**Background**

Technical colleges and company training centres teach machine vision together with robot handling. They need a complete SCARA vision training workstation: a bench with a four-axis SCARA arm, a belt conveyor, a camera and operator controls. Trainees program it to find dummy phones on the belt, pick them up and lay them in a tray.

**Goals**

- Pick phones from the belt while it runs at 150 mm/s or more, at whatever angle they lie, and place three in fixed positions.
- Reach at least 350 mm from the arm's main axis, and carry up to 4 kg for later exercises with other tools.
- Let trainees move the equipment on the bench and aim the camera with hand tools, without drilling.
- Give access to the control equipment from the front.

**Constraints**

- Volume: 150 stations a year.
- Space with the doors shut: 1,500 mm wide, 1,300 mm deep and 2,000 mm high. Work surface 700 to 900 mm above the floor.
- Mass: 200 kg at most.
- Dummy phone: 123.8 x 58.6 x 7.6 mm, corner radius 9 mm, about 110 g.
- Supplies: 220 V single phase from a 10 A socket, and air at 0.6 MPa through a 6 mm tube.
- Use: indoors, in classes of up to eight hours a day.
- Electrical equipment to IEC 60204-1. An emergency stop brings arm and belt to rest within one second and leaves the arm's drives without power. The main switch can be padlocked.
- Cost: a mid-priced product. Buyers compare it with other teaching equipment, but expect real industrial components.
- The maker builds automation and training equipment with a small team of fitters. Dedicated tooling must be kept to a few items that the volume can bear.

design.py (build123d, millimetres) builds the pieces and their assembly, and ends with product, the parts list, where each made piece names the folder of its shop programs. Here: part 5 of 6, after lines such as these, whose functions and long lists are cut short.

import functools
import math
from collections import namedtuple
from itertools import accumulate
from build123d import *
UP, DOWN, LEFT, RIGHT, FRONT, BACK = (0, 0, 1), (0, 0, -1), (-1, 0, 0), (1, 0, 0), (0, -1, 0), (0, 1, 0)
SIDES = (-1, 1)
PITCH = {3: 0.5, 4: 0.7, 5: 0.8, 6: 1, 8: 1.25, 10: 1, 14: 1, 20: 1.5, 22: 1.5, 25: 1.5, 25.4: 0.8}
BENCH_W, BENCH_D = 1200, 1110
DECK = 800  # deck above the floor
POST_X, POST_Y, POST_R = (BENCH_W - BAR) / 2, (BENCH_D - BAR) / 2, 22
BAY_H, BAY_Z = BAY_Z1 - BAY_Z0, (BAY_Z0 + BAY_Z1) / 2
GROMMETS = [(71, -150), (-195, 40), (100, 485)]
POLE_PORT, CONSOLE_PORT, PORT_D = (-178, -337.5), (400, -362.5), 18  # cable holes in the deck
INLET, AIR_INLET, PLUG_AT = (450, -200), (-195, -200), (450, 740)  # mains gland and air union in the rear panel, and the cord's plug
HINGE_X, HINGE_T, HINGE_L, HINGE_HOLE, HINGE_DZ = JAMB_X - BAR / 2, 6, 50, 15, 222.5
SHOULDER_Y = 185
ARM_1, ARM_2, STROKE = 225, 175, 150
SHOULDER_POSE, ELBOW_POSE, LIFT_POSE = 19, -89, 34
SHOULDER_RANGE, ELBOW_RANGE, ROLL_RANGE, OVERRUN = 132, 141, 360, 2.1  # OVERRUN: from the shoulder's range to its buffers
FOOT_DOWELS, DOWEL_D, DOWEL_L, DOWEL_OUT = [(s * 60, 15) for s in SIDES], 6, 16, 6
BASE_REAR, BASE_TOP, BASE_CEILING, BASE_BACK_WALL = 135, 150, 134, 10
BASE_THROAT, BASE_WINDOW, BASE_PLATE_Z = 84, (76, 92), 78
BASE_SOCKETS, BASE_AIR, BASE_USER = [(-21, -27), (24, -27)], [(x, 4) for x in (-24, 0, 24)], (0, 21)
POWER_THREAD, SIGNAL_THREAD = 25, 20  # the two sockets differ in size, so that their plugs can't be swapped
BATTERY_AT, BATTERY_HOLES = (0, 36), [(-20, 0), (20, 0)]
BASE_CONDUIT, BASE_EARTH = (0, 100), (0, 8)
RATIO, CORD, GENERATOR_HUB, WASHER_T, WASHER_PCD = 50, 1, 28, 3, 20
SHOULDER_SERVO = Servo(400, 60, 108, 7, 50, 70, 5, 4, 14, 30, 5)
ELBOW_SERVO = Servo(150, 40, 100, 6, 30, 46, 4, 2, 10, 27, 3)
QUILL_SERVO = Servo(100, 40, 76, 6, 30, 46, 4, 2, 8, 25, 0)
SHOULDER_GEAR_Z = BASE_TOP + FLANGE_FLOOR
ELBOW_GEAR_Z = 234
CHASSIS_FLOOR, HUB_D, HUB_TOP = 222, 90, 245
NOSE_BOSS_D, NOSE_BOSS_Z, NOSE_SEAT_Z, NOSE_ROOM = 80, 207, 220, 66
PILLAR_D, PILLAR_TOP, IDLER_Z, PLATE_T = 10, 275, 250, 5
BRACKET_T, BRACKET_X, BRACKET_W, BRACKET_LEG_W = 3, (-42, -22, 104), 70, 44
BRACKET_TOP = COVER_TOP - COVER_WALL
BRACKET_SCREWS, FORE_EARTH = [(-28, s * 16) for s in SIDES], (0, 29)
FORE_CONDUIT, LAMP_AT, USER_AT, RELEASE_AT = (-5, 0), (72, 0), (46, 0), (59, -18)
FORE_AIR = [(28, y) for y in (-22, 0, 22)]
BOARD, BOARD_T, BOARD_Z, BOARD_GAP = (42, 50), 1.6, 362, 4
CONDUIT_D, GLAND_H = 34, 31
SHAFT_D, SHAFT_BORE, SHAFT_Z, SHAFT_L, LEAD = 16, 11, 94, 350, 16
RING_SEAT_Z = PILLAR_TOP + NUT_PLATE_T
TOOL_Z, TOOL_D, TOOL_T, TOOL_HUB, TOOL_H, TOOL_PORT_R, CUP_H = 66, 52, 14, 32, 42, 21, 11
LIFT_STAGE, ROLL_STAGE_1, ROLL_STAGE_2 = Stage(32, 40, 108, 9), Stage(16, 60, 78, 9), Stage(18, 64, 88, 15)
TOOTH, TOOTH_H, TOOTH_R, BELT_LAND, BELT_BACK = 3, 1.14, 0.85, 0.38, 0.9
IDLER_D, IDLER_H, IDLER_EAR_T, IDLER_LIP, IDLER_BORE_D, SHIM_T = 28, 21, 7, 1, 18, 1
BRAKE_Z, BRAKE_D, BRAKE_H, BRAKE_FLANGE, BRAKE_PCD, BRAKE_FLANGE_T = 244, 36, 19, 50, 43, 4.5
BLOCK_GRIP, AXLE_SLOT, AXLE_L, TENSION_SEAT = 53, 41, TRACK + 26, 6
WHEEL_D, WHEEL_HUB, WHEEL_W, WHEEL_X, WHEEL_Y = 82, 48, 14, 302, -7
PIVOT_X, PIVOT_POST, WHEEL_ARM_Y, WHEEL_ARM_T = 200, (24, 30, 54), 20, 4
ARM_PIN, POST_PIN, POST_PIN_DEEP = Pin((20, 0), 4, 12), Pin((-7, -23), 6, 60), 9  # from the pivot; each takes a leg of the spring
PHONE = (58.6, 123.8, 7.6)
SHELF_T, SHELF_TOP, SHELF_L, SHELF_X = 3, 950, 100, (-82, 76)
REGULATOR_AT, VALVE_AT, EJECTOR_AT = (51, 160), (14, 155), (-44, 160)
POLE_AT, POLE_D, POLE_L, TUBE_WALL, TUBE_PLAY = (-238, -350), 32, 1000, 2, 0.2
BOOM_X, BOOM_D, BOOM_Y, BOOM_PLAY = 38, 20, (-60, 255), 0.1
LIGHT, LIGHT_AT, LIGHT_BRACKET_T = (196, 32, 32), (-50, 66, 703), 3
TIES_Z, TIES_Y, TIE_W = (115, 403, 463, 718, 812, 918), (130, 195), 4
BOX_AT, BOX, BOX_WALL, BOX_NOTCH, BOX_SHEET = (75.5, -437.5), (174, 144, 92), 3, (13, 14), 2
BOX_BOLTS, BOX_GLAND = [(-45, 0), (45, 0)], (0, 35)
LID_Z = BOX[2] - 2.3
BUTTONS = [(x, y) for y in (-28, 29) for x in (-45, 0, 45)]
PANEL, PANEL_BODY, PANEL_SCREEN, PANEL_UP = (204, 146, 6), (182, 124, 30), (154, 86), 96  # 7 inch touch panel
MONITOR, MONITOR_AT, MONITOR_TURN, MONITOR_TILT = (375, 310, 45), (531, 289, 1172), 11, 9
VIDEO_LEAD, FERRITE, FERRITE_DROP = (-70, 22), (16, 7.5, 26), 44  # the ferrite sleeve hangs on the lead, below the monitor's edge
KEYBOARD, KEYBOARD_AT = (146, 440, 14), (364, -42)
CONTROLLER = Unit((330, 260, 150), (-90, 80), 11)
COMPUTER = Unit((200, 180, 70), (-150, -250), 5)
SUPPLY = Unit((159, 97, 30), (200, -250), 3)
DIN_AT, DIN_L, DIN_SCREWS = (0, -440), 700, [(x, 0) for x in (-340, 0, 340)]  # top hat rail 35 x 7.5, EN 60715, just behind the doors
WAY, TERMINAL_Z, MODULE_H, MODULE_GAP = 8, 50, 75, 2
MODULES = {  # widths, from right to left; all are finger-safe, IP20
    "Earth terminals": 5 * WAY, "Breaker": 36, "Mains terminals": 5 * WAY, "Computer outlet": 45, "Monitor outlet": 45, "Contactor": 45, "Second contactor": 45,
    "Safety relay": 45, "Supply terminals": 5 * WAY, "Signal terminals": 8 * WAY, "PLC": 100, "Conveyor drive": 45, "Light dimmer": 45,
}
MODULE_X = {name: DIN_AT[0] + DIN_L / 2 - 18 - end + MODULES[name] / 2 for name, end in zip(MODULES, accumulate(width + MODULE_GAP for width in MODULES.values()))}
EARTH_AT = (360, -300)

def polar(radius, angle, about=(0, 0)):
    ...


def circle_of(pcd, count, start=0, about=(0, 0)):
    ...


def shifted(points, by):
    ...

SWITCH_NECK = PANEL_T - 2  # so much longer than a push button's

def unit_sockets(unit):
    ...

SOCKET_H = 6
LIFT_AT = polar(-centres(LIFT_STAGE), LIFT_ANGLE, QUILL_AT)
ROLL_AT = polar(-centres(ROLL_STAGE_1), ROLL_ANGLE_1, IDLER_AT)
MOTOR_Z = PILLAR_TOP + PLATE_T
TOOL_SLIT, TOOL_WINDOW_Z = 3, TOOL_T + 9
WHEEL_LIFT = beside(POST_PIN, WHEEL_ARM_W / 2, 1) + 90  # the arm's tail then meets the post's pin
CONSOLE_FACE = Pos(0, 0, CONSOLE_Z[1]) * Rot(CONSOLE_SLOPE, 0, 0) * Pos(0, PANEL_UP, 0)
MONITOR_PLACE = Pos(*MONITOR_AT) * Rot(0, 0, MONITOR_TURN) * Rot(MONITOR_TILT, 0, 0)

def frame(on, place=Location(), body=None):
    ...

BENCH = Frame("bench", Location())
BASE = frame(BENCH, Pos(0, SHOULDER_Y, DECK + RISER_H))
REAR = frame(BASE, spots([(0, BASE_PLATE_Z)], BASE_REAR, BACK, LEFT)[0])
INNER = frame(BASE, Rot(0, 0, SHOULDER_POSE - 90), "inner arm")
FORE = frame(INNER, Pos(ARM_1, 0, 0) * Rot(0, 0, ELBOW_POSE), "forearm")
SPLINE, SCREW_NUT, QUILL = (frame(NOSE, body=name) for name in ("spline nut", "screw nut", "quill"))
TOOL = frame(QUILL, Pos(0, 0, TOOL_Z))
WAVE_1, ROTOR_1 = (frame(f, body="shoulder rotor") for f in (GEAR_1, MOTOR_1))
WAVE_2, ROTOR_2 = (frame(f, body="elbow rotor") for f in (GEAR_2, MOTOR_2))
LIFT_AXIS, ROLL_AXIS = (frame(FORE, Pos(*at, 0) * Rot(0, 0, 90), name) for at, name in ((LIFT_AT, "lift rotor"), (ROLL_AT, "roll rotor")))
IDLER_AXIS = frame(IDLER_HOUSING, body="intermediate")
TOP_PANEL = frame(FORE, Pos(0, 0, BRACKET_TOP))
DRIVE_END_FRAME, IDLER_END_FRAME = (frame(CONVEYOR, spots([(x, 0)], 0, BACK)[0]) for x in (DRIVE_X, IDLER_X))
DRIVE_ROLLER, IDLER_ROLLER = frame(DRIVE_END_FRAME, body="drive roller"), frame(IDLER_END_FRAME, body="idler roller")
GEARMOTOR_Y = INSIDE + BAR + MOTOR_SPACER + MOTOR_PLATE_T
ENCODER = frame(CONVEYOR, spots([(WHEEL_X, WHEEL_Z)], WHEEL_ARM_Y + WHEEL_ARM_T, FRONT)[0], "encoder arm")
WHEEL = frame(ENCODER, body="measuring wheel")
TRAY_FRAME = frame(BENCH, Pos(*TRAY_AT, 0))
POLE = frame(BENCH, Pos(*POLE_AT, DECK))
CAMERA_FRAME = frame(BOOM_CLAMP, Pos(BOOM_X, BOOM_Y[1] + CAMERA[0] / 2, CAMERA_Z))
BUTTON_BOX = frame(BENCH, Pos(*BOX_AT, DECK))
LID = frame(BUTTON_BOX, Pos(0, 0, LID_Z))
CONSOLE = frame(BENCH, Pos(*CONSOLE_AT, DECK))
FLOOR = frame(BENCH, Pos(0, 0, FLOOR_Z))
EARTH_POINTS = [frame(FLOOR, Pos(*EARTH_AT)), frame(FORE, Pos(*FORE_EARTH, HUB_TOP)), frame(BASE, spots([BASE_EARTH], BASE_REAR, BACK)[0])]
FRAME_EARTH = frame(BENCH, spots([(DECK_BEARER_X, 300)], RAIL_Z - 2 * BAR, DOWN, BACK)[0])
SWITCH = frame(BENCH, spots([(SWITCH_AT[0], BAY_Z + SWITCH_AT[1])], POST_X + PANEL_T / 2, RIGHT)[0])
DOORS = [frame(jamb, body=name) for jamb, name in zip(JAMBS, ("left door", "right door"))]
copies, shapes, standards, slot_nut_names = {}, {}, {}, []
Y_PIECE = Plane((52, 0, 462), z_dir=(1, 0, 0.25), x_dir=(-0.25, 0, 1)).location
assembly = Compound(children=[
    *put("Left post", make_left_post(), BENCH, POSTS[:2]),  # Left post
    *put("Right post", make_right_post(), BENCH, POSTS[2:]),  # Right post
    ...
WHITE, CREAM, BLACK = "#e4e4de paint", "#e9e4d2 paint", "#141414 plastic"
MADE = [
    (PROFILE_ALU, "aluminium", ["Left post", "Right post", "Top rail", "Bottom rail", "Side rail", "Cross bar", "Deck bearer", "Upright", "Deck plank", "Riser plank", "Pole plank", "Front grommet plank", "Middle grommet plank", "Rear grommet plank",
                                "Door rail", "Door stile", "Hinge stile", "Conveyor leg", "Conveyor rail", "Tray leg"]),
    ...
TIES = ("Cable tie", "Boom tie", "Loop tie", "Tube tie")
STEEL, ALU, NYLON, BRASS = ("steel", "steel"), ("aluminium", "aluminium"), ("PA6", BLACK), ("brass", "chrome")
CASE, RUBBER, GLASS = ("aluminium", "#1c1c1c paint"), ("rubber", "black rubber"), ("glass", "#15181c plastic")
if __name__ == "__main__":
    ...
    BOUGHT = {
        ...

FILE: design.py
        "lock nut M14 x 1": {"Air port nut": (*BRASS, None), "Air inlet nut": (*BRASS, None)},
        "lock nut M22": {name: (*NYLON, None) for name in ("Arm lamp nut", "Button nut", "Main switch nut")},
        "lock nut M25": {"Conduit gland nut": (*NYLON, None), "Base socket nut": (*NYLON, None)},
        "AC servo motor 220 V 400 W, 1.27 N m, to 6000 rpm, absolute encoder, shaft seal": {"Shoulder motor": (*CASE, 980), "Shoulder rotor": (*STEEL, 270)},
        "AC servo motor 220 V 150 W, 0.48 N m, to 6000 rpm, absolute encoder, shaft seal": {"Elbow motor": (*CASE, 460), "Elbow rotor": (*STEEL, 140)},
        "AC servo motor 220 V 100 W, 0.32 N m, to 6000 rpm, absolute encoder": {"Quill motor": (*CASE, 340), "Quill rotor": (*STEEL, 90)},
        "parallel key 5 x 5 x 12, DIN 6885": {"Shoulder key": (*STEEL, None)},
        "parallel key 3 x 3 x 12, DIN 6885": {"Elbow key": (*STEEL, None), "Pulley key": (*STEEL, None)},
        "shim ring 8 x 12 x 1": {"Pulley shim": (*STEEL, None)},
        "dowel sleeve 6 x 8 for M4, ground": {"Dowel sleeve": (*STEEL, None)},
        f"hardened dowel pin {POST_PIN.d} m6 x {POST_PIN.length}, steel, ISO 8734": {"Post pin": (*STEEL, None)},
        "large washer M6, ISO 7093": {"Encoder arm washer": ("steel", "zinc steel", None)},
        "strain wave reducer size 20, 50:1, with crossed roller bearing": {"Shoulder flexspline": (*STEEL, 400), "Shoulder circular spline": (*STEEL, 300), "Shoulder wave generator": (*STEEL, 110)},
        "strain wave reducer size 17, 50:1, with crossed roller bearing": {"Elbow flexspline": (*STEEL, 300), "Elbow circular spline": (*STEEL, 190), "Elbow wave generator": (*STEEL, 80)},
        "O-ring, cord 1, NBR 70": {name: ("rubber NBR", "black rubber", None) for name in ("Shoulder motor seal", "Shoulder flange seal", "Shoulder output seal", "Elbow motor seal", "Elbow flange seal", "Elbow output seal")},
        "stop sleeve 12, polyamide": {"Stop buffer": (*NYLON, None)},
        "stop buffer 24 x 16, polyurethane bonded on a steel sleeve for M8": {"Base stop": ("TPU", BLACK, None), "Base stop sleeve": ("steel", "blackened steel", None)},
        "keyed circular connector with its plug, panel thread M25, 19 poles, 250 V 10 A": {"Base socket": (*ALU, 80)},
        "keyed circular connector with its plug, panel thread M20, 19 poles, 60 V 3 A": {"Encoder socket": (*ALU, 45)},
        "lithium battery 3.6 V 1.2 Ah, half AA, in a holder with fuse": {"Encoder battery": ("ABS", BLACK, 28)},
        "bulkhead push-in union M14 x 1, tube 6": {"Air port": (*BRASS, 20), "Air inlet": (*BRASS, 20)},  # the two on the arm's thin spare line are for tube 4
        "D-sub socket, 15 pins, 0.5 A": {"User socket": ("steel", "zinc steel", 9)},
        "D-sub jack post, stud M3, for 4-40 UNC locking screws": {"User socket screw": (*BRASS, None)},
        "swivel conduit fitting M25 for conduit 34, with strain relief for the leads": {"Conduit gland": (*NYLON, None)},
        "rotary ball spline nut 16 in its support bearing": {"Spline nut bearing": (*STEEL, None), "Spline nut": (*STEEL, None)},
        "ball screw spline shaft 16 x 16, hollow, with rotary nut in its support bearing": {"Screw nut bearing": (*STEEL, None), "Screw nut": (*STEEL, None), "Quill": ("steel", "#b5ad9c steel", None)},
        "flanged timing pulley 3GT, 18 teeth, for belt 15, bore 8 with keyway": {"Small pulley": (*STEEL, None)},
        "flanged timing pulley 3GT, 16 teeth, for belt 9, bore 8": {"Roll pulley": (*ALU, None)},
        "flanged timing pulley 3GT, 32 teeth, for belt 9, bore 8": {"Lift pulley": (*ALU, None)},
        **{f"timing belt {stage.belt * TOOTH}-3GT-{stage.width}": {name: (*RUBBER, None)} for name, stage in (("Lift belt", LIFT_STAGE), ("First roll belt", ROLL_STAGE_1), ("Second roll belt", ROLL_STAGE_2))},
        "spring-applied brake 24 V 6 W, 0.32 N m": {"Brake": ("steel", "blackened steel", 120), "Brake disc": (*STEEL, 20)},
        "spacer sleeve for M3": {"Brake spacer": (*ALU, None), "Board spacer": (*ALU, None)},
        "spacer sleeve for M4": {"Gearmotor spacer": (*ALU, None)},
        "LED indicator lamp 22, orange, 24 V 0.5 W": {"Arm lamp": ("PC", "#e0560f plastic", 14)},
        "push button 10, 24 V 1 A": {"Release button": (*BRASS, 6)},
        "push-in Y, tube 6 to two of 4": {"Tube Y": ("PA6", "#e6e4da plastic", 6)},
        "push-in fitting M5, tube 4": {"Tool fitting": (*BRASS, 4)},
        "suction cup 15 on an M5 nipple": {"Suction cup": (*RUBBER, 3)},
        "conveyor belt 125 x 2, rubber on fabric, closed by a spiral splice and its pin": {"Conveyor belt": ("rubber", "#2b2d2e rubber", None)},
        "DC motor 24 V 30 W, geared to 80 rpm and 2.7 N m": {"Gearmotor": (*CASE, 720), "Gearmotor shaft": (*STEEL, 30)},
        "incremental encoder 24 V 1 W, 1000 lines, shaft 6": {"Belt encoder": (*CASE, 100), "Encoder shaft": (*STEEL, 20)},
        "measuring wheel 82, urethane tyre, bore 6": {"Wheel hub": (*ALU, None), "Wheel tyre": ("TPU", "#b8961e plastic", None)},
        "dummy phone": {"Phone": ("aluminium", "#dcdcd8 plastic", 100), "Phone screen": (*GLASS, 12)},
        "air regulator 0.05 to 0.7 MPa": {"Regulator": ("aluminium", "#6b6f72 paint", 110), "Regulator ring": ("PA6", "#e0660f plastic", 8), "Regulator knob": (*NYLON, 20)},
        "3/2 solenoid valve 24 V 3 W": {"Air valve": ("aluminium", "#4a4d50 paint", 90)},
        "vacuum ejector, nozzle 0.7": {"Ejector": (*ALU, 30)},
        "GigE camera 29 mm, C mount, 24 V 3 W": {"Camera": (*CASE, 70)},
        "C mount lens 12 mm": {"Lens": (*CASE, 60)},
        "LED bar light 24 V 8 W": {"Bar light": (*CASE, 260)},
        "cable tie 4": {name: (*NYLON, None) for name in TIES},
        "control devices 22 mm, 24 V: push buttons, lamp, key switch, latching emergency stop": {
            "Button bezel": ("zinc", "chrome", 18), "Yellow button": ("PC", "#d99a14 plastic", 4), "Green button": ("PC", "#0c7a48 plastic", 4), "Red button": ("PC", "#b01820 plastic", 4),
            "Key lock": (*BRASS, 25), "Power lamp": ("PC", "#0a9648 plastic", 5), "Emergency stop": ("PC", "#e8322e plastic", 14)},
        "contact block 24 V 2 A, clips on a 22 mm device": {"Contact block": (*NYLON, 25)},  # the one under the green lamp holds an LED instead
        "touch panel 7 inch, 24 V 8 W": {"Touch panel": ("ABS", "#585c62 plastic", 560), "Touch screen": ("glass", "#aab0b8 plastic", 40)},
        "monitor arm, VESA 100": {"Monitor arm": (*CASE, 1500)},
        "monitor 17 inch, 220 V 15 W": {"Monitor": ("ABS", BLACK, 2300)},
        "ferrite sleeve 16 x 26 in a plastic jacket, on the video lead": {"Lead ferrite": ("PVC", BLACK, 15)},
        "USB keyboard": {"Keyboard": ("ABS", BLACK, 500)},
    }
    standards.update({"Base washer": "ISO7089 M8", "Pole washer": "ISO7089 M6", "Slot washer": "ISO7089 M4", "Camera washer": "ISO7089 M3", "Plate nut": "CLINCH M4"})
    standards.update({name: f"ISO2338 {d}x{length}" for name, d, length in (("Base dowel", DOWEL_D, DOWEL_L), ("Arm pin", *ARM_PIN[1:]))})
    standards.update({f"{place} {ring} ring": f"BEARING {size}" for place, size in (("Intermediate", 608), ("Drive", 6001), ("Idler", 6001)) for ring in ("inner", "outer")})
    # Outside threads of bought pieces: size, from z, to z
    STUDS = {"Levelling foot": (8, 21, 61), "Mains gland": (20, 0, -15), "Box gland": (20, 0, -15), "Base socket": (POWER_THREAD, 0, -14), "Encoder socket": (SIGNAL_THREAD, 0, -14), "Air port": (14, 0, -16), "Air inlet": (14, 0, -16),
             "Conduit gland": (25, 0, -10), "Arm lamp": (22, 0, -18), "Release button": (10, 0, -14), "Button bezel": (22, 0, -9), "Main switch": (22, 0, -9 - SWITCH_NECK), "User socket screw": (3, 0, -5),
             "Suction cup": (5, 0, 4.5), "Tool fitting": (5, 0, -4), "Lens": (25.4, 0, 4)}
    FLEXIBLE = [*BOUGHT["cover strip for slot 8, PVC, cut to length"], *TIES, "Encoder spring"]
    BRIGHT = ["Jamb screw", "Door screw", "Base bolt", "Cover rim screw", "Box end screw"]

    def xyz(vector):
        return [round(v, 4) + 0 for v in vector]

    def threads(name):
        found = [{"male": False, "d": h.d, "pitch": PITCH[h.d], "from": xyz(h.at), "to": xyz(Vector(h.at) - Vector(h.way) * h.depth)} for h in shapes[name].holes if h.kind == "tap"]
        if name in STUDS:
            d, z0, z1 = STUDS[name]
            found.append({"male": True, "d": d, "pitch": PITCH[d], "from": [0, 0, z0], "to": [0, 0, z1]})
        return {"threads": found} if found else {}

    pieces = {name: {"folder": name.lower().replace(" ", "_"), "material": material, "finish": finish, **threads(name)} for material, finish, group in MADE for name in group}
    pieces |= {name: {"bought": standard, **({"finish": "zinc steel"} if name in BRIGHT else {})} for name, standard in standards.items()}
    for bought, parts in BOUGHT.items():
        for name, (material, finish, grams) in parts.items():
            pieces[name] = {"bought": bought, "material": material, "finish": finish, **({"grams": grams} if grams else {}), **threads(name)}
    for word, group in (("flexible", FLEXIBLE), ("prop", ["Phone", "Phone screen"])):
        for name in group:
            pieces[name][word] = True

    # ============================================================ how they go together
    every = {c.name: c for group in copies.values() for c in group}

    def some(name, *numbers):
        return [f"{name}-{n}" for n in numbers]

    def named(what):
        """Copies, from the names of pieces or of copies."""
        if isinstance(what, str):
            return [c.name for c in copies[what]] if what in copies else [what]
        return [name for w in what for name in named(w)]

    def pairs(first, second, how):
        a, b = named(first), named(second)
        return [[name, b[k * len(b) // len(a)], how] for k, name in enumerate(a)]

    def way_of(name, local=UP):
        place = every[name].place
        return tuple(xyz((place * Pos(*local)).position - place.position))

    def fit(what, way=UP, travel=60):
        return [{"put": named(what), "from": list(way), "travel": travel}]

    def plug(what, travel=30, local=UP):
        """Each copy comes along an axis of its own."""
        ways = {name: way_of(name, local) for name in named(what)}
        return [step for way in dict.fromkeys(ways.values()) for step in fit(tuple(name for name in ways if ways[name] == way), way, travel)]

    def drive(*what):
        return [step for w in what for step in plug(w, int(standards[named(w)[0].rsplit("-", 1)[0]].split("x")[1]) + 4)]

    def twist(what):
        """Hammer nuts drop into the slot and take a quarter turn."""
        return [{**fit(name, way_of(name), 10)[0], "turn": {"at": xyz(every[name].place.position), "axis": list(way_of(name)), "angle": 90}} for name in named(what)]

    def lay(what, how="wound"):
        return [{"put": [name], "in_place": how} for name in named(what)]

    def group(name, *steps, way=UP, travel=60):
        return [{"group": name, "steps": [step for several in steps for step in several]}, *fit("@" + name, way, travel)]

    def onward(steps, *moves):
        """The same steps, with the further moves that lead out of a closed room."""
        return [{**{k: v for k, v in step.items() if k not in ("from", "travel")}, "path": [xyz(Vector(step["from"]) * step["travel"]), *map(xyz, moves)]} if "from" in step else step for step in steps]

    def gussets(*numbers):
        fixings = [2 * n - k for n in numbers for k in (1, 0)]
        return twist(some("Gusset nut", *fixings)) + plug(some("Gusset", *numbers), 30, (0.7071, 0.7071, 0)) + drive(some("Gusset screw", *fixings))

    def earth(n):
        return plug(f"Earth washer-{n}", 10) + plug(f"Earth tag-{n}", 10) + drive(f"Earth screw-{n}")

    def door(n):
        two, four = (2 * n - 1, 2 * n), range(4 * n - 3, 4 * n + 1)
        free, upper = (RIGHT, LEFT)[n - 1], lambda name: every[name].place.position.Z > BAY_Z
        cleats = lambda numbers: [step for name in some("Corner cleat", *numbers) for step in fit(name, UP if upper(name) else DOWN, 70)]
        return twist(some("Jamb nut", *four)) + group(
            f"door {n}", fit(f"Hinge stile-{n}"), cleats(four[:2]), fit(some("Door rail", *two), free, 70), group(f"free stile {n}", fit(f"Door stile-{n}"), cleats(four[2:]), way=free, travel=70),
            fit(f"Door infill-{n}", FRONT, 20), fit(f"Strike plate-{n}", BACK, 10), fit(f"Door handle-{n}", FRONT, 20), drive(some("Handle screw", *two)),
            *[fit((f"Door leaf-{k}", f"Frame leaf-{k}"), FRONT, 20) for k in two], drive(some("Door screw", *four)), way=FRONT) + drive(some("Jamb screw", *four))

    def stand(n, legs):
        return group(f"stand {n}", fit(f"Foot plate-{n}"), fit(legs), drive(some("Leg foot screw", *range(4 * n - 3, 4 * n + 1)))) + drive(some("Foot plate screw", 2 * n - 1, 2 * n))

    PLANKS = ["Deck plank-1", "Pole plank-1", "Front grommet plank-1", "Middle grommet plank-1", "Deck plank-2", "Riser plank-1", "Rear grommet plank-1"]

    BUTTON_HEADS = ["Yellow button", "Green button", "Red button", "Key lock", "Power lamp", "Emergency stop"]
    bench_order = [
        fit("Bottom rail-2"), fit("Rear panel"), fit("Top rail-2"), fit("Left post-2", RIGHT), fit("Right post-2", LEFT), drive(some("Post screw", *range(7, 13))),
        plug(("Mains gland", "Air inlet")), plug(("Mains gland nut", "Air inlet nut"), 20, DOWN), fit(("Cross bar", "Deck bearer"), FRONT), drive(some("Bearer screw", *range(7, 13))), gussets(3, 4), twist(("Floor nut", "Riser bolt nut")),
        twist("Frame earth nut"), plug("Frame earth washer", 10), plug("Frame earth tag", 10), drive("Frame earth screw"),
        twist(some("Brace nut", 3, 4, 7, 8)), plug("Side brace"), drive(some("Brace screw", 3, 4, 7, 8)),
        group("electrical plate", fit("Floor plate"), fit("Plate nut", DOWN, 10), fit(("Robot controller", "Vision computer", "Power supply", "DIN rail")), drive("Unit screw", "DIN rail screw"), earth(1),
              fit(tuple(MODULES), UP, 20), way=FRONT, travel=BENCH_D),
        drive("Floor screw"), fit("Side panel", FRONT, BENCH_D),
        group("switch panel", fit("Switch panel"), plug("Main switch"), plug("Main switch nut", 20, DOWN), plug("Main switch contacts", 20, DOWN), way=FRONT, travel=BENCH_D),
        group("deck", fit("Side rail-1"), *[fit(plank, LEFT) for plank in PLANKS], fit("Side rail-2", LEFT), drive("Plank screw"), twist(some("Brace nut", 1, 2, 5, 6)), travel=100),
        *[onward(gussets(n), (s * 100, -60, -150), (0, -BENCH_D, 0)) for n, s in zip((7, 8), SIDES)], drive(some("Brace screw", 1, 2, 5, 6)),
        group("front frame", fit("Bottom rail-1"), fit("Upright"), drive("Upright bottom screw"), fit("Front panel", UP, BAY_H + 20), fit("Top rail-1"), drive("Upright top screw"),
              fit("Left post-1", LEFT), fit("Right post-1", RIGHT), drive(some("Post screw", *range(1, 7))), twist("Catch nut"), fit("Door catch", BACK, 30), drive("Catch screw"), way=FRONT),
        drive(some("Bearer screw", *range(1, 7))), *[onward(gussets(n), (-s * 40, 40, 0), (0, 0, -60), (0, -200, 0)) for n, s in enumerate(SIDES, 1)],
        onward(gussets(5), (300, 20, -150), (0, -200, 0)), onward(gussets(6), (-300, 20, -150), (0, -200, 0)), fit("Levelling foot", DOWN, 30), fit(("Post cap", "Grommet", "Cable bush"), UP, 40), door(1), door(2),
        *[plug(name, 10) for name in ("Long strip", "Side strip", "Upright strip", "Jamb strip", "Short strip")],
    ]
    # The arm's screws, and every set screw, go in with threadlocker; the tool's two plugs go in with thread sealant.
    # The screws that touch ABS, those of the forearm cover and the battery's holder, go in dry and have a nylon locking patch instead.
    # Each timing belt is endless: it goes over its pulleys slack, and its slotted plate is drawn back and locked once both pulleys are in place.
    # The intermediate shaft takes its lower bearing first; the upper one is pressed on both rings at once, with the housing and the shaft's collar on the anvil.
    forearm_order = [
        fit("Forearm chassis"), fit("Elbow flange seal", DOWN, 30), fit(("Elbow flexspline", "Elbow circular spline", "Elbow wave generator"), DOWN), drive("Elbow reducer screw"), earth(2), fit("Elbow motor seal", UP, 10),
        group("elbow servo", fit(("Elbow motor", "Elbow rotor")), plug("Elbow key", 10, RIGHT)), drive("Elbow motor screw"),
        fit("Generator washer-2", DOWN, 20), drive(some("Generator screw", 4, 5, 6), "Shaft end screw-2"), fit("Elbow output seal", DOWN, 10), fit("Stop buffer", DOWN, 10), drive("Stop screw"),
        fit(("Spline nut bearing", "Spline nut"), UP, 110), drive("Spline bearing screw"), fit("Spline pulley"), drive("Spline pulley screw"),
        group("intermediate shaft", fit("Intermediate housing"), group("lower bearing", fit("Intermediate shaft"), fit(("Intermediate outer ring-1", "Intermediate inner ring-1"), UP, 40)),
              fit("Bearing spacer", UP, 40), fit(("Intermediate outer ring-2", "Intermediate inner ring-2"), UP, 30), plug("Pulley key-1", 10, RIGHT), fit("Small pulley", DOWN, 30), drive(some("Pulley set screw", 1, 2)), lay("Second roll belt")),
        fit(some("Slot washer", 1, 2), UP, 10), drive("Intermediate housing screw"),
        group("lift servo", fit("Lift motor plate"), fit(("Quill motor-1", "Quill rotor-1")), drive(some("Quill motor screw", 1, 2)), group("lift pulley", fit("Lift pulley"), fit("Brake shaft", DOWN, 20), way=DOWN, travel=30),
              drive(some("Pulley set screw", 7, 8)), lay("Lift belt"), fit("Brake spacer", DOWN), fit(("Brake", "Brake disc"), DOWN, 20), drive("Brake screw"), travel=80),
        fit("Pulley shim", UP, 20), plug("Pulley key-2", 10, RIGHT), fit("Intermediate pulley", UP, 30), drive(some("Pulley set screw", 3, 4)),
        group("roll servo", fit("Roll motor plate"), fit(("Quill motor-2", "Quill rotor-2")), drive(some("Quill motor screw", 3, 4)), fit("Roll pulley", DOWN, 30), drive(some("Pulley set screw", 5, 6)), lay("First roll belt")),
        fit("Dowel sleeve", UP, 10),
        group("ball screw", fit(("Quill", "Screw nut", "Screw nut bearing")), fit("Nut plate", DOWN, 200), drive("Screw bearing screw"), fit("Screw pulley", DOWN, 180), drive("Screw pulley screw"), travel=200), drive("Nut plate screw"),
        fit(some("Slot washer", 3, 4, 5, 6), UP, 10), drive("Motor plate screw"), fit("Quill buffer", UP, 170), drive("Buffer set screw"),
        group("top panel", fit("Forearm bracket"), plug("Board spacer", 10), plug("Brake board", 10), drive("Board screw"), fit(("Conduit gland-2", "Arm lamp", "Release button", "User socket-2", *some("Air port", 4, 5, 6)), UP, 30),
              fit(("Conduit gland nut", "Arm lamp nut", "Release button nut", *some("Air port nut", 4, 5, 6)), DOWN, 20), plug(some("User socket screw", 3, 4), 10), travel=130),
        *[onward(drive(f"Bracket screw-{n}"), way_of("Forearm bracket-1", (0, s * 80, 0))) for n, s in enumerate(SIDES, 1)],
    ]
    arm_order = [
        fit("Base"),
        group("shoulder drive", fit("Shoulder flange"), fit("Shoulder motor seal", DOWN, 10), fit(("Shoulder motor", "Shoulder rotor"), DOWN), drive("Shoulder motor screw"), plug("Shoulder key", 10, RIGHT), fit("Shoulder flange seal", UP, 30),
              fit(("Shoulder flexspline", "Shoulder circular spline", "Shoulder wave generator")), drive("Shoulder reducer screw"), fit("Generator washer-1", UP, 20), drive(some("Generator screw", 1, 2, 3), "Shaft end screw-1"),
              fit("Shoulder output seal", UP, 10), travel=150),
        drive("Shoulder flange screw"), fit(("Base stop", "Base stop sleeve"), UP, 30), fit("Conduit gland-1", UP, 20), drive("Base stop screw"), earth(3),
        group("connector plate", fit("Connector plate"), plug(("Base socket", "Encoder socket", "User socket-1", *some("Air port", 1, 2, 3))), plug(("Base socket nut", "Encoder socket nut", "Encoder battery", *some("Air port nut", 1, 2, 3)), 20, DOWN),
              drive("Battery screw"), plug(some("User socket screw", 1, 2), 10), way=BACK),
        drive("Connector plate screw"), fit("Inner arm"), drive("Shoulder output screw"), fit("Arm cap-1", UP, 10), drive("Arm cap screw-1"),
        group("forearm", *forearm_order, travel=130), drive("Elbow output screw"), fit("Arm cap-2", DOWN, 10), drive("Arm cap screw-2"),
        fit("Forearm cover", UP, 220), drive("Cover rim screw", "Cover top screw"), fit("Nose cover", DOWN, 120), drive("Nose cover screw"), fit("Stop collar-1", DOWN), fit("Stop collar-2"), drive("Collar screw"),
        group("tool", fit("Suction tool"), drive("Tool plug"), fit("Tool fitting", UP, 10), fit("Suction cup", DOWN, 10), way=DOWN, travel=30), drive("Tool set screw", "Tool screw"), fit("Tube Y"),
    ]
    conveyor_order = [
        fit("Conveyor rail-1"), twist(some("Bed nut", 3, 4)), fit("Slider bed", BACK), group("rear rail", fit("Conveyor rail-2"), twist(some("Bed nut", 1, 2)), way=BACK), drive("Bed screw"),
        group("drive end", fit("Drive roller"), *[group(f"drive block {n}", fit(name), plug((f"Drive outer ring-{n}", f"Drive inner ring-{n}"), 20, DOWN), way=way) for n, name, way in ((1, "Drive block", FRONT), (2, "Motor block", BACK))], way=RIGHT),
        group("idler end", fit("Idler roller"), fit(("Idler outer ring-1", "Idler inner ring-1"), FRONT), fit("Idler axle", BACK, AXLE_L), fit(("Idler outer ring-2", "Idler inner ring-2"), BACK),
              fit("Idler block-1", FRONT), fit("Idler block-2", BACK), drive("Tension screw"), way=LEFT),
        drive("Block screw"), lay("Conveyor belt", "threaded"), fit("Roller coupling", BACK, 30), fit("Gearmotor spacer", BACK),
        group("gearmotor", fit("Gearmotor plate"), fit(("Gearmotor", "Gearmotor shaft"), BACK), drive("Gearmotor screw"), way=BACK), drive("Gearmotor plate screw", "Coupling set screw"), plug("Conveyor strip", 10),
    ]
    station_order = [
        twist("Riser nut"), group("riser", fit("Riser foot"), fit("Riser tube"), fit("Riser top"), fit("Base dowel", UP, 20)), drive("Riser screw", "Riser bolt"),
        group("arm", *arm_order), fit("Base washer", UP, 10), drive("Base bolt"),
        twist("Foot plate nut"), stand(1, some("Conveyor leg", 1, 2)), stand(2, some("Conveyor leg", 3, 4)), stand(3, "Tray leg"),
        group("conveyor", *conveyor_order, way=FRONT, travel=400), drive("Conveyor rail screw"), twist(("Stop bar nut", "Encoder post nut")), fit(("Stop bar", "Encoder post")), drive("Stop bar screw", "Encoder post screw"),
        fit("Post pin", FRONT, 20), group("pivot", fit("Encoder spacer"), fit("Encoder spring", BACK), way=FRONT, travel=10),
        onward(group("encoder", fit("Encoder arm"), fit("Arm pin", BACK, 20), fit(("Belt encoder", "Encoder shaft"), BACK), drive("Encoder screw"), fit(("Wheel hub", "Wheel tyre"), FRONT, 30), drive("Wheel set screw"), way=FRONT, travel=10), (0, 0, 60)),
        fit("Encoder arm washer", FRONT, 10), drive("Encoder arm screw"),
        twist("Shelf nut"), group("air units", fit("Air shelf"), fit(("Regulator", "Regulator ring", "Regulator knob")), fit("Air valve"), fit("Ejector"), drive("Air unit screw"), way=BACK), drive("Shelf screw"), fit("Tray"), drive("Tray screw"),
        twist("Pole foot nut"), fit("Pole foot"), fit("Pole washer", UP, 10), drive("Pole foot screw"), fit("Pole", UP, 80), drive("Pole set screw"),
        group("light", fit("Light clamp"), fit("Light bracket", BACK), drive("Light bracket screw"), fit("Bar light", RIGHT), drive("Light screw"), travel=400), fit("Boom clamp", UP, 80), drive("Pole pinch screw"), fit("Boom", BACK, 120), drive("Boom pinch screw"), fit("Pole cap", UP, 20),
        group("camera", fit("Camera plate"), fit("Camera", BACK), plug("Camera washer", 10), drive("Camera screw"), fit("Lens", DOWN, 10), way=BACK, travel=30), drive("Camera pinch screw"), lay(TIES, "tied"),
        twist("Box nut"), fit("Button box"), drive("Box screw"), group("box back", fit("Box back"), plug("Box gland"), plug("Box gland nut", 20, DOWN), way=BACK), drive(some("Box end screw", 5, 6, 7, 8)),
        group("box lid", fit("Box lid"), *[fit((f"Button bezel-{k + 1}", head), UP, 30) for k, head in enumerate(BUTTON_HEADS)], fit("Button nut", DOWN, 20), fit("Contact block", DOWN, 20), way=FRONT, travel=BOX[1] + 10),
        fit("Box front", FRONT), drive(some("Box end screw", 1, 2, 3, 4)),
        twist("Console foot nut"), fit("Console foot"), drive("Console foot screw"),
        group("console", fit("Console hood"), fit("Console side-1", LEFT), fit("Console side-2", RIGHT), plug(("Touch panel", "Touch screen"), 50), drive("Touch panel screw")), drive("Console screw"),
        twist("Monitor arm nut"), fit("Monitor arm"), drive("Monitor arm screw"), plug("Monitor", 30, FRONT), drive("Monitor screw"), fit("Lead ferrite", FRONT, 30), fit("Keyboard", RIGHT, 250),
        *[fit((f"Phone-{n}", f"Phone screen-{n}"), UP, 20) for n in (1, 2, 3, 4)], fit("Mains plug"),
    ]

    joins = [
        *pairs("Post cap", ("Left post", "Right post"), "press"), *pairs("Grommet", ("Front grommet plank", "Middle grommet plank", "Rear grommet plank"), "snap"), *pairs("Cable bush", "Pole plank", "snap"), *pairs("Pole cap", "Pole", "press"),
        *pairs("Long strip", ("Bottom rail-1", "Top rail-1", "Top rail-1", "Top rail-1", "Top rail-2"), "snap"), *pairs("Side strip", some("Side rail", 2, 1), "snap"), *pairs("Upright strip", some("Upright", 1, 4), "snap"),
        *pairs("Jamb strip", some("Upright", 2, 3), "snap"), *pairs("Short strip", some("Upright", 2, 3), "snap"), *pairs("Conveyor strip", "Conveyor rail", "snap"),
        *pairs("Corner cleat", ("Hinge stile-1", "Door stile-1", "Hinge stile-2", "Door stile-2"), "glue"), *pairs("Corner cleat", some("Door rail", 1, 2, 1, 2, 3, 4, 3, 4), "glue"),
        # A door infill lies dry on the ledge; a bead of elastic glue (MS polymer) in the gap along each stile holds it and lets it grow
        *pairs("Door infill", "Hinge stile", "glue"), *pairs("Door infill", "Door stile", "glue"), *pairs("Strike plate", "Door stile", "glue"),
        *pairs("Plate nut", "Floor plate", "press"), *pairs(tuple(MODULES), "DIN rail", "snap"), *pairs("Main switch contacts", "Main switch", "snap"),
        *pairs(("Riser foot", "Riser top"), "Riser tube", "weld"), *pairs("Base dowel", "Riser top", "press"), *pairs("Post pin", "Encoder post", "press"), *pairs("Arm pin", "Encoder arm", "press"),
        *pairs("Intermediate outer ring", "Intermediate housing", "press"), *pairs("Intermediate inner ring", "Intermediate shaft", "press"), *pairs("Lift pulley", "Brake shaft", "press"),
        *pairs(("Stop collar", "Suction tool"), "Quill", "clamp"),
        *pairs("Drive outer ring", ("Drive block", "Motor block"), "press"), *pairs("Drive inner ring", "Drive roller", "press"), *pairs("Idler outer ring", "Idler roller", "press"), *pairs("Idler inner ring", "Idler axle", "press"),
        *pairs(("Light clamp", "Boom clamp"), "Pole", "clamp"), *pairs(("Boom clamp", "Camera plate"), "Boom", "clamp"), *pairs("Cable tie", "Pole", "tie"), *pairs("Boom tie", "Boom", "tie"),
        *pairs("Contact block", "Button bezel", "snap"), *pairs("Touch screen", "Touch panel", "glue"), *pairs("Console side", "Console hood", "weld"),
        *pairs(some("Phone", 1, 2, 3), "Conveyor belt", "rests"), ["Phone-4", PLANKS[0], "rests"], *[["Keyboard-1", plank, "rests"] for plank in PLANKS[1:5]],
    ]

    # ============================================================ how it moves
    def joint(name, on, moves, axis=UP, at=(0, 0, 0), kind="hinge", **more):
        return {"name": name, "type": kind, "on": on.body, "moves": moves.body, "at": xyz((moves.place * Pos(*at)).position), "axis": list(axis), **more}

    def over(x, y):
        """The shoulder's and the elbow's values that bring the tool over a point."""
        y -= SHOULDER_Y
        elbow = math.acos((x * x + y * y - ARM_1**2 - ARM_2**2) / (2 * ARM_1 * ARM_2))
        shoulder = math.atan2(x, -y) + math.atan2(ARM_2 * math.sin(elbow), ARM_1 + ARM_2 * math.cos(elbow))
        return {"shoulder": round(math.degrees(shoulder) - SHOULDER_POSE, 1), "elbow": round(-math.degrees(elbow) - ELBOW_POSE, 1)}

    def down_to(floor):
        """The lift's value at which the cup meets a phone that lies at that height."""
        return round(floor + PHONE[2] + CUP_H - TOOL.place.position.Z + 0.2, 1)

    def crosswise(start, end):
        """The roll that sets a phone down a quarter turn from how it was picked up."""
        return round((90 + sum(start.values()) - sum(end.values())) % 180, 1)

    def about(limit, pose=0):
        return [-limit - pose, limit - pose]

    # The monitor and the camera pole stand within the arm's reach; the controller keeps the arm out of a zone round each.
    joints = [
        joint("shoulder", BASE, INNER, at=(0, 0, SHOULDER_GEAR_Z + 11), range=about(SHOULDER_RANGE, SHOULDER_POSE)),
        joint("elbow", INNER, FORE, at=(0, 0, ELBOW_GEAR_Z - 10), range=about(ELBOW_RANGE, ELBOW_POSE)),
        joint("roll", FORE, SPLINE, at=(0, 0, NOSE_SEAT_Z - 4), range=about(ROLL_RANGE)),
        joint("lift", SPLINE, QUILL, at=(0, 0, NOSE_SEAT_Z - 4), kind="slide", range=[LIFT_POSE - STROKE, LIFT_POSE], after=over(220, 130)),  # the stroke reaches below the belt, so all of it is used only behind the conveyor
        joint("shoulder rotor", BASE, ROTOR_1), joint("elbow rotor", FORE, ROTOR_2), joint("screw nut", FORE, SCREW_NUT, at=(0, 0, RING_SEAT_Z - 4)),
        joint("lift rotor", FORE, LIFT_AXIS, at=(0, 0, MOTOR_Z)), joint("intermediate", FORE, IDLER_AXIS, at=(0, 0, IDLER_Z + IDLER_H / 2)), joint("roll rotor", FORE, ROLL_AXIS, at=(0, 0, MOTOR_Z)),
        joint("conveyor", BENCH, DRIVE_ROLLER, BACK), joint("idler", BENCH, IDLER_ROLLER, BACK), joint("encoder arm", BENCH, ENCODER, FRONT, (PIVOT_X - WHEEL_X, 0, WHEEL_ARM_T / 2), range=[0, round(WHEEL_LIFT, 1)]), joint("measuring wheel", ENCODER, WHEEL, BACK),
        *[joint(leaf.body, BENCH, leaf, way, (0, -HINGE_T, 0), range=[0, 180], holds_by="hand") for leaf, way in zip(DOORS, (DOWN, UP))],
    ]

    def belted(follows, drive, between, belt, **more):
        return {"follows": follows, "drive": drive, "between": between, "belt": belt, **more}

    couples = [
        # With the flexspline held and the circular spline as output, a 50:1 unit gives 51:1
        {"follows": "shoulder rotor", "drive": "shoulder", "ratio": RATIO + 1, "between": ["Shoulder wave generator-1", "Shoulder circular spline-1"], "unit": True},
        {"follows": "elbow rotor", "drive": "elbow", "ratio": -RATIO - 1, "between": ["Elbow wave generator-1", "Elbow circular spline-1"], "unit": True},
        # The screw nut also turns along with the roll, so that the quill keeps its height; it follows the lift alone here
        {"follows": "screw nut", "drive": "lift", "ratio": -360 / LEAD, "between": ["Screw nut-1", "Quill-1"], "unit": True},
        belted("lift rotor", "screw nut", ["Lift pulley-1", "Screw pulley-1"], "Lift belt-1"),
        belted("intermediate", "roll", ["Small pulley-1", "Spline pulley-1"], "Second roll belt-1"),
        belted("roll rotor", "intermediate", ["Roll pulley-1", "Intermediate pulley-1"], "First roll belt-1"),
        belted("idler", "conveyor", ["Idler roller-1", "Drive roller-1"], "Conveyor belt-1"),
        # The wheel is not wrapped by the belt: the sprung arm presses it on the belt's back
        belted("measuring wheel", "conveyor", ["Wheel tyre-1", "Drive roller-1"], "Conveyor belt-1", crossed=True),
    ]

    # ============================================================ cables
    def route(on, *points):
        return [(on.body, (on.place * Pos(*p)).position) for p in points]

    def cable(d, finish, *legs, bend=None):
        """Runs from corner to corner, and rounds each as widely as it may."""
        bodies, points = zip(*[stop for leg in legs for stop in leg])
        runs = [b - a for a, b in zip(points, points[1:])]
        turns = [0, *(math.tan(math.radians(a.get_angle(b)) / 2) + 1e-6 for a, b in zip(runs, runs[1:])), 0]
        radii = [run.length / (a + b + 1e-9) for run, a, b in zip(runs, turns, turns[1:])]
        through = [(bodies[0], points[0], runs[0])]
        for k in range(1, len(runs)):
            reach = turns[k] * min(bend or 6 * d, radii[k - 1], radii[k])
            through += [(bodies[k], points[k] - runs[k - 1].normalized() * reach, runs[k - 1]), (bodies[k], points[k] + runs[k].normalized() * reach, runs[k])]
        through.append((bodies[-1], points[-1], runs[-1]))
        kept = [stop for stop, after in zip(through, through[1:]) if (stop[1] - after[1]).length > 1] + through[-1:]
        return {"d": d, "finish": finish, "through": [[body, xyz(point), xyz(way.normalized())] for body, point, way in kept]}

    JACKET, PURPLE, BLUE, ORANGE, GREY, RED, EARTH = "black rubber", "#3d2352 plastic", "#1c86c8 plastic", "#d9711c plastic", "grey plastic", "red plastic", "#8fae1e plastic"
    ARCH_Z, ARCH_R, ARCH_LEAN = 578, 150, 45
    GATHER_Z = BASE_CEILING - 10  # here the leads and tubes come together under the conduit

    def arch(dx, dy, z0, z1):
        """Through the conduit, at an offset from its middle, from a height in the base to one in the forearm."""
        fore = (FORE.place * Pos(*FORE_CONDUIT, 0)).position - BASE.place.position
        over, y = frame(BASE, Pos(fore.X, fore.Y, 0), FORE.body), BASE_CONDUIT[1] + dy
        return route(BASE, (dx, y, z0), (dx, y, BASE_TOP + 50), (dx + ARCH_LEAN, y, ARCH_Z + dy)) + route(over, (dx, -dy, ARCH_Z + dy), (dx, -dy, BRACKET_TOP + 20), (dx, -dy, z1))

    def harness(d, finish, start, offset, turn_z, *corners_):
        """From the back of the connector plate, in one wide bend up to the conduit, and on to the forearm."""
        behind = route(REAR, start, (*start[:2], BASE_CONDUIT[1] + offset[1] - BASE_REAR))
        return cable(d, finish, behind, arch(*offset, GATHER_Z, turn_z), route(FORE, *corners_), bend=ARCH_R)

    def twin(on, *points):
        """A red and a black wire, side by side."""
        return [cable(1.6, finish, route(on, *[(x + s * 0.4, y + s * 0.9, z + s * 0.4) for x, y, z in points])) for s, finish in zip(SIDES, (RED, JACKET))]

    def socket(unit, k, rise=70):
        x, y = shifted(unit_sockets(unit), unit.at)[k]
        return route(FLOOR, (x, y, unit.size[2] + 10 + rise), (x, y, unit.size[2] + 10))

    def terminal(name, side, way=0, rise=60):
        """A clamp in the front (-1) or rear (1) row, so many ways from the middle; side 0 is an outlet's face."""
        x, y, z = MODULE_X[name] + way * WAY, DIN_AT[1] + side * 33, TERMINAL_Z if side else MODULE_H
        return route(FLOOR, (x, y, z + rise), (x, y, z))

    def links(d, finish, *ends):
        """Cables inside the cabinet, each between two sockets or clamps."""
        return [cable(d, finish, start[::-1], end) for start, end in ends]

    def through_deck(where, dx, dy, over, under=130):
        return route(BENCH, *[(where[0] + dx, where[1] + dy, DECK + z) for z in (over, 4, -under)])

    controller, computer, supply = (functools.partial(socket, unit) for unit in (CONTROLLER, COMPUTER, SUPPLY))
    POWER_IN, SIGNAL_IN = ([(x + dx, y + dy, -12) for dx, dy in ((-4, 4), (4, 4), (-4, -2), (4, -2))] for x, y in BASE_SOCKETS)
    ELBOW_END, QUILL_END = HUB_TOP + ELBOW_SERVO.length + SOCKET_H, MOTOR_Z + QUILL_SERVO.length + SOCKET_H
    SHOULDER_END = BASE_TOP - SHOULDER_SERVO.length - SOCKET_H
    BOARD_FACE = BRACKET_X[0] + BRACKET_T + BOARD_GAP + BOARD_T
    MAINS_Z = BAY_Z + INLET[1]
    DECK_CABLES = circle_of(7.2, 3)

    def down_the_pole(angle, radius, k):
        x, y = POLE_PORT[0] - POLE_AT[0] + DECK_CABLES[k][0], POLE_PORT[1] - POLE_AT[1] + DECK_CABLES[k][1]
        return route(POLE, (*polar(radius, angle), 520), (*polar(radius, angle), TIES_Z[0] - 15), (x, y, 45), (x, y, -130))

    # Supplies: 220 V 10 A from the plug, through the main switch in the right panel and the breaker, to the mains terminals. These feed, each from a way of its own, the robot controller's logic,
    #   its drives (through two contactors in series), the outlets of computer and monitor, and the 24 V 6.5 A supply. Every earth wire has its own clamp on the earth terminals; the forearm's runs with the motors' leads.
    #   24 V goes from the supply terminals to PLC, safety relay, conveyor drive and dimmer, and through the PLC to touch panel and camera. A 3.6 V battery keeps the four encoders' count.
    # Shoulder, elbow, lift and roll motors (peaks 10, 5, 4 and 4 A): the controller's four drives, by the power cable (17 cores of 0.75 mm2), the base's large socket and one orange lead each.
    # Their encoders: the controller's feedback inputs, by the signal cable, the small socket and one grey lead each.
    # Lift brake (24 V 0.25 A), release button and arm lamp: the brake board, fed from the controller's brake and lamp outputs through the large socket.
    # Conveyor motor (24 V, peak 4 A): the conveyor drive. Belt encoder and air valve: the controller's counter input and output. Camera: the computer for its images, the PLC for its trigger and 24 V. Bar light: the dimmer.
    # The button box's cable ends on the signal terminals: the emergency stop's two channels go on to the safety relay; the other buttons, the key switch and the lamp, like the touch panel, to the PLC.
    # Emergency stop, category 1: at once the relay opens both channels of the controller's stop input, which brakes the four axes, the conveyor drive's enable and a PLC input.
    #   0.5 s later it drops both contactors, whose mirror contacts it watches, and opens the 24 V feed of the controller's brake output.
    # Air: 0.6 MPa from the union in the rear panel, through regulator and valve to the ejector, whose vacuum reaches the cup by the arm's middle tube. At -80 kPa the cup holds 11 N; a phone weighs 1.1 N.
    cables = [
        cable(CONDUIT_D, JACKET, arch(0, 0, BASE_TOP + 15, BRACKET_TOP + 15), bend=ARCH_R),
        *[cable(d, finish, route(REAR, start), route(BASE, (-start[0], 80, BASE_PLATE_Z + start[1]), (s * 8, 55, 16), (s * 2, s * 12, 16), (s * 2, s * 12, SHOULDER_END))) for d, finish, start, s in ((4.5, ORANGE, POWER_IN[2], 1), (3.5, GREY, SIGNAL_IN[3], -1))],
        harness(4.5, ORANGE, POWER_IN[0], (7.2, 2.5), 385, (-8, 0, ELBOW_END + 10), (-8, 0, ELBOW_END)),
        harness(3.5, GREY, SIGNAL_IN[1], (-7.8, 2), 385, (8, 0, ELBOW_END + 10), (8, 0, ELBOW_END)),
        harness(4.5, ORANGE, POWER_IN[1], (7.2, -2.5), QUILL_END + 2, (35, LIFT_AT[1], QUILL_END - 3), (LIFT_AT[0] - 13, LIFT_AT[1], QUILL_END - 3)),
        harness(4.5, ORANGE, POWER_IN[3], (4.2, -6.4), QUILL_END + 2, (25, ROLL_AT[1], QUILL_END - 3), (ROLL_AT[0] - 13, ROLL_AT[1], QUILL_END - 3)),
        harness(3.5, GREY, SIGNAL_IN[0], (-7.8, -2), QUILL_END + 10, (LIFT_AT[0] + 8, LIFT_AT[1], QUILL_END + 14), (LIFT_AT[0] + 8, LIFT_AT[1], QUILL_END)),
        harness(3.5, GREY, SIGNAL_IN[2], (-5.8, -5.6), QUILL_END + 10, (ROLL_AT[0] + 8, ROLL_AT[1], QUILL_END + 14), (ROLL_AT[0] + 8, ROLL_AT[1], QUILL_END)),
        harness(3, RED, (*BASE_SOCKETS[0], -12), (4.6, 6.8), BOARD_Z + 14, (BOARD_FACE + 12, 0, BOARD_Z + 14), (BOARD_FACE, 0, BOARD_Z + 14)),
        harness(2.5, EARTH, (BASE_SOCKETS[0][0], BASE_SOCKETS[0][1] - 6, -12), (-3.8, 0), 380, (0, 30, 362), (8, 32, 270), (5, FORE_EARTH[1], HUB_TOP + 1.4)),
        harness(4.5, JACKET, (*BASE_USER, -6), (-0.8, -7.6), 380, (*USER_AT, 380), (*USER_AT, BRACKET_TOP - 8)),
        harness(6, BLUE, (*BASE_AIR[1], -12), (0.6, 4.6), 374, (*FORE_AIR[1], 374), (*FORE_AIR[1], BRACKET_TOP - 12)),
        harness(6, BLUE, (*BASE_AIR[0], -12), (1.6, -1.6), 374, (*FORE_AIR[2], 374), (*FORE_AIR[2], BRACKET_TOP - 12)),
        harness(4, BLUE, (*BASE_AIR[2], -12), (-4.8, 5.8), 380, (*FORE_AIR[0], 380), (*FORE_AIR[0], BRACKET_TOP - 12)),
        *twin(REAR, (24, BATTERY_AT[1] - 8, -10), (24, 18, -10), (35, 16, -24), (35, -22, -26), (BASE_SOCKETS[1][0], -22, -26), (BASE_SOCKETS[1][0], -22, -12)),
        *twin(FORE, (BOARD_FACE, -8, BOARD_Z - 12), (-25, -10, BOARD_Z - 12), (-20, -32, BOARD_Z - 15), (26, -32, 330), (26, -25, 300), (26, -23, 260), (LIFT_AT[0] - 22, LIFT_AT[1], 260), (LIFT_AT[0] - 22, LIFT_AT[1], BRAKE_Z)),
        *twin(FORE, (BOARD_FACE, 8, BOARD_Z - 2), (-22, 8, BOARD_Z - 2), (-14, 30, 372), (LAMP_AT[0], 34, 380), (*LAMP_AT, 380), (*LAMP_AT, BRACKET_TOP - 18)),
        *twin(FORE, (BOARD_FACE, -8, BOARD_Z), (-22, -8, BOARD_Z), (-14, -30, 372), (35, -32, 384), (*RELEASE_AT, 384), (*RELEASE_AT, BRACKET_TOP - 14)),
        cable(6, BLUE, route(TOP_PANEL, (*FORE_AIR[1], 10), (*FORE_AIR[1], 45.5)), route(frame(FORE, Y_PIECE), (0, 0, 0))),
        *[cable(4, BLUE, route(frame(FORE, Y_PIECE), (s * 5.3, 0, 38), (s * 5.3, 0, 70)), route(FORE, (205, 26 + s * 2.3, 438 + s * 3), (238, 16 + s * 2.3, 458), (226, s * 2.3, 506)), route(QUILL, (0, s * 2.3, 500)),
                route(TOOL, (0, s * 2.3, TOOL_WINDOW_Z + 12), (0, s * 2.3, TOOL_WINDOW_Z), (25, s * 2.3, TOOL_WINDOW_Z), (48, s * 10, TOOL_WINDOW_Z), (44, s * TOOL_PORT_R, 58), (0, s * TOOL_PORT_R, 58), (0, s * TOOL_PORT_R, TOOL_T + 12)), bend=25) for s in SIDES],
        *[cable(6, PURPLE, route(CAMERA_FRAME, (s * 7, 0, 64), (s * 7, 0, 110 - 5 * s), (74 - 4 * s, -4, 132 - 5 * s), (74 - 4 * s, -38, 104 - 4 * s), (s * 3.5, -42, 94)), route(POLE, (BOOM_X + s * 3.5, 110, 976), (12 + s * 3.5, 70, 972), (s * 3.4, 21, 928), (s * 3.4, 21, 712), (s * 3.4, 33, 685), (s * 3.4, 33, 630), (*polar(24, 58 - s * 9), 580)),
                down_the_pole(25 - s * 10, 19.6, k), (computer(0), terminal("PLC", -1, 0, 120))[k]) for k, s in enumerate(SIDES)],
        cable(5, JACKET, route(POLE, (LIGHT_AT[0] + 12, LIGHT_AT[1] + 16, LIGHT_AT[2]), (LIGHT_AT[0] + 12, LIGHT_AT[1] + 45, LIGHT_AT[2]), (-20, LIGHT_AT[1] + 40, 640), (22, 34, 590)), down_the_pole(25, 25, 2), terminal("Light dimmer", -1, -1)),
        *[cable(d, JACKET, route(REAR, (x, y, 42), (x, y, 110)), route(BENCH, (60 - x * 0.5, 470 + dy, 930)), through_deck(GROMMETS[2], dx, dy, 70), controller(k)) for d, (x, y), (dx, dy), k in ((13, BASE_SOCKETS[0], (1, -6.5), 3), (8, BASE_SOCKETS[1], (-10.5, -5), 2))],
        *[cable(6, JACKET, route(frame(BENCH, MONITOR_PLACE), (x, VIDEO_LEAD[1], 30 - MONITOR[1] / 2), (x, VIDEO_LEAD[1], -MONITOR[1] / 2 - drop)), route(BENCH, (470, 335, 925 + 4 * s), (420, 440 + 7 * s, 850), (200, 490 + 4 * s, 850)), through_deck(GROMMETS[2], 12, 1 + 3.5 * s, 45), end, bend=80)
          for s, x, drop, end in ((1, VIDEO_LEAD[0], FERRITE_DROP + 6, computer(4, 250)), (-1, 65, 35, terminal("Monitor outlet", 0, rise=160)))],
        cable(3.5, JACKET, route(BENCH, (KEYBOARD_AT[0] - KEYBOARD[0] / 2, 100, DECK + 7), (220, 100, DECK + 7), (220, 380, DECK + 7), (170, 440, DECK + 25)), through_deck(GROMMETS[2], 3, 9, 25), computer(3, 250)),
        cable(8, JACKET, route(BUTTON_BOX, (0, 40, BOX_GLAND[1]), (0, 130, BOX_GLAND[1])), through_deck(GROMMETS[0], -4, -6, BOX_GLAND[1]), terminal("Signal terminals", -1, 0.5, 120)),
        *[wire for k, (x, y) in enumerate(BUTTONS + shifted(BUTTONS[5:], (0, -8))) for wire in twin(LID, (x, y, -46), (x, y, -68 - k), (x / 2 + 3, y + 20 if y < 0 else 0, -68 - k), *[(k - 3, end, BOX_GLAND[1] - 3 - LID_Z) for end in (22, 40)])],
        cable(6, JACKET, route(frame(CONSOLE, CONSOLE_FACE), (0, 0, -PANEL_BODY[2]), (0, 0, -70)), through_deck(CONSOLE_PORT, 0, 0, 45), terminal("PLC", -1, 3, 120)),
        cable(5, JACKET, route(DRIVE_END_FRAME, (0, 0, GEARMOTOR_Y + 117), (0, 0, GEARMOTOR_Y + 150)), route(BENCH, (200, 215, DECK + 20), (195, 400, DECK + 8), (130, 450, DECK + 30)), through_deck(GROMMETS[2], 11, -10, 30), terminal("Conveyor drive", 1, 0, 200)),
        cable(5, JACKET, route(ENCODER, (-6, 19, -28), (-18, 62, -28), (-55, 58, -45), (-55, 0, -110)), route(BENCH, (215, 75, DECK + 20), (180, 380, DECK + 8), (70, 440, DECK + 30)), through_deck(GROMMETS[2], -11, 8, 30), controller(4)),
        cable(4, JACKET, route(TRAY_FRAME, (VALVE_AT[0], VALVE_AT[1] - 12, SHELF_TOP + 29), (VALVE_AT[0], 120, SHELF_TOP + 29), (100, 120, SHELF_TOP + 29), (100, 120, DECK + 50)), through_deck(GROMMETS[1], 6, 6, 50), controller(0)),
        cable(6, BLUE, route(BENCH, *[(AIR_INLET[0], y, BAY_Z + AIR_INLET[1]) for y in (POST_Y - 8, 440)], (AIR_INLET[0], 400, 400)), through_deck(GROMMETS[1], 6, -6, 35)[::-1], route(TRAY_FRAME, (112, REGULATOR_AT[1], DECK + 35), (112, REGULATOR_AT[1], SHELF_TOP + 13), (REGULATOR_AT[0] + 17, REGULATOR_AT[1], SHELF_TOP + 13))),
        cable(6, BLUE, route(TRAY_FRAME, (REGULATOR_AT[0], REGULATOR_AT[1] + 17, SHELF_TOP + 13), (REGULATOR_AT[0], 205, SHELF_TOP + 13), (VALVE_AT[0] - 2, 205, SHELF_TOP + 13), (VALVE_AT[0] - 2, VALVE_AT[1] + 22, SHELF_TOP + 13))),
        cable(6, BLUE, route(TRAY_FRAME, (VALVE_AT[0] - 15, EJECTOR_AT[1], SHELF_TOP + 14), (EJECTOR_AT[0] + 26, EJECTOR_AT[1], SHELF_TOP + 14))),
        cable(6, BLUE, route(TRAY_FRAME, (EJECTOR_AT[0], EJECTOR_AT[1] + 7, SHELF_TOP + 14), (EJECTOR_AT[0], 240, SHELF_TOP + 14)), route(BENCH, (-250, 440, DECK + 15), (-20, 440, DECK + 15)), route(REAR, (*BASE_AIR[1], 110), (*BASE_AIR[1], 12))),
        cable(8, JACKET, route(BENCH, (*PLUG_AT, 14), (INLET[0], 680, 14), (INLET[0], 640, MAINS_Z), (INLET[0], 400, MAINS_Z)), route(SWITCH, (8, 0, -130), (8, 0, -46 - SWITCH_NECK))),
        cable(3, EARTH, route(BENCH, (INLET[0], 400, MAINS_Z)), terminal("Earth terminals", 1, 2)),
        cable(3, EARTH, route(FLOOR, (EARTH_AT[0], EARTH_AT[1] - 5, 1.6), (EARTH_AT[0], EARTH_AT[1] - 40, 3), (EARTH_AT[0] - 20, EARTH_AT[1] - 60, TERMINAL_Z + 35)), terminal("Earth terminals", 1, 1, 35)),
        cable(3, EARTH, route(FRAME_EARTH, (7, 0, 2), (40, 0, 4), (60, 0, 200)), terminal("Earth terminals", 1, 0, 90)),
        cable(3, EARTH, route(EARTH_POINTS[2], (5, 0, 1.6), (20, 0, 3), (40, 0, 40)), route(BENCH, (70, 450, 900)), through_deck(GROMMETS[2], -4, 3, 50), terminal("Earth terminals", 1, -1, 100)),
        *links(3, EARTH, (terminal("Earth terminals", 1, -2, 110), controller(10)), (terminal("Earth terminals", -1, 0, 70), supply(2)),
               *[(terminal("Earth terminals", -1, way, 70), terminal(name, -1, -1, 70)) for way, name in ((-2, "Computer outlet"), (-1, "Monitor outlet"))]),
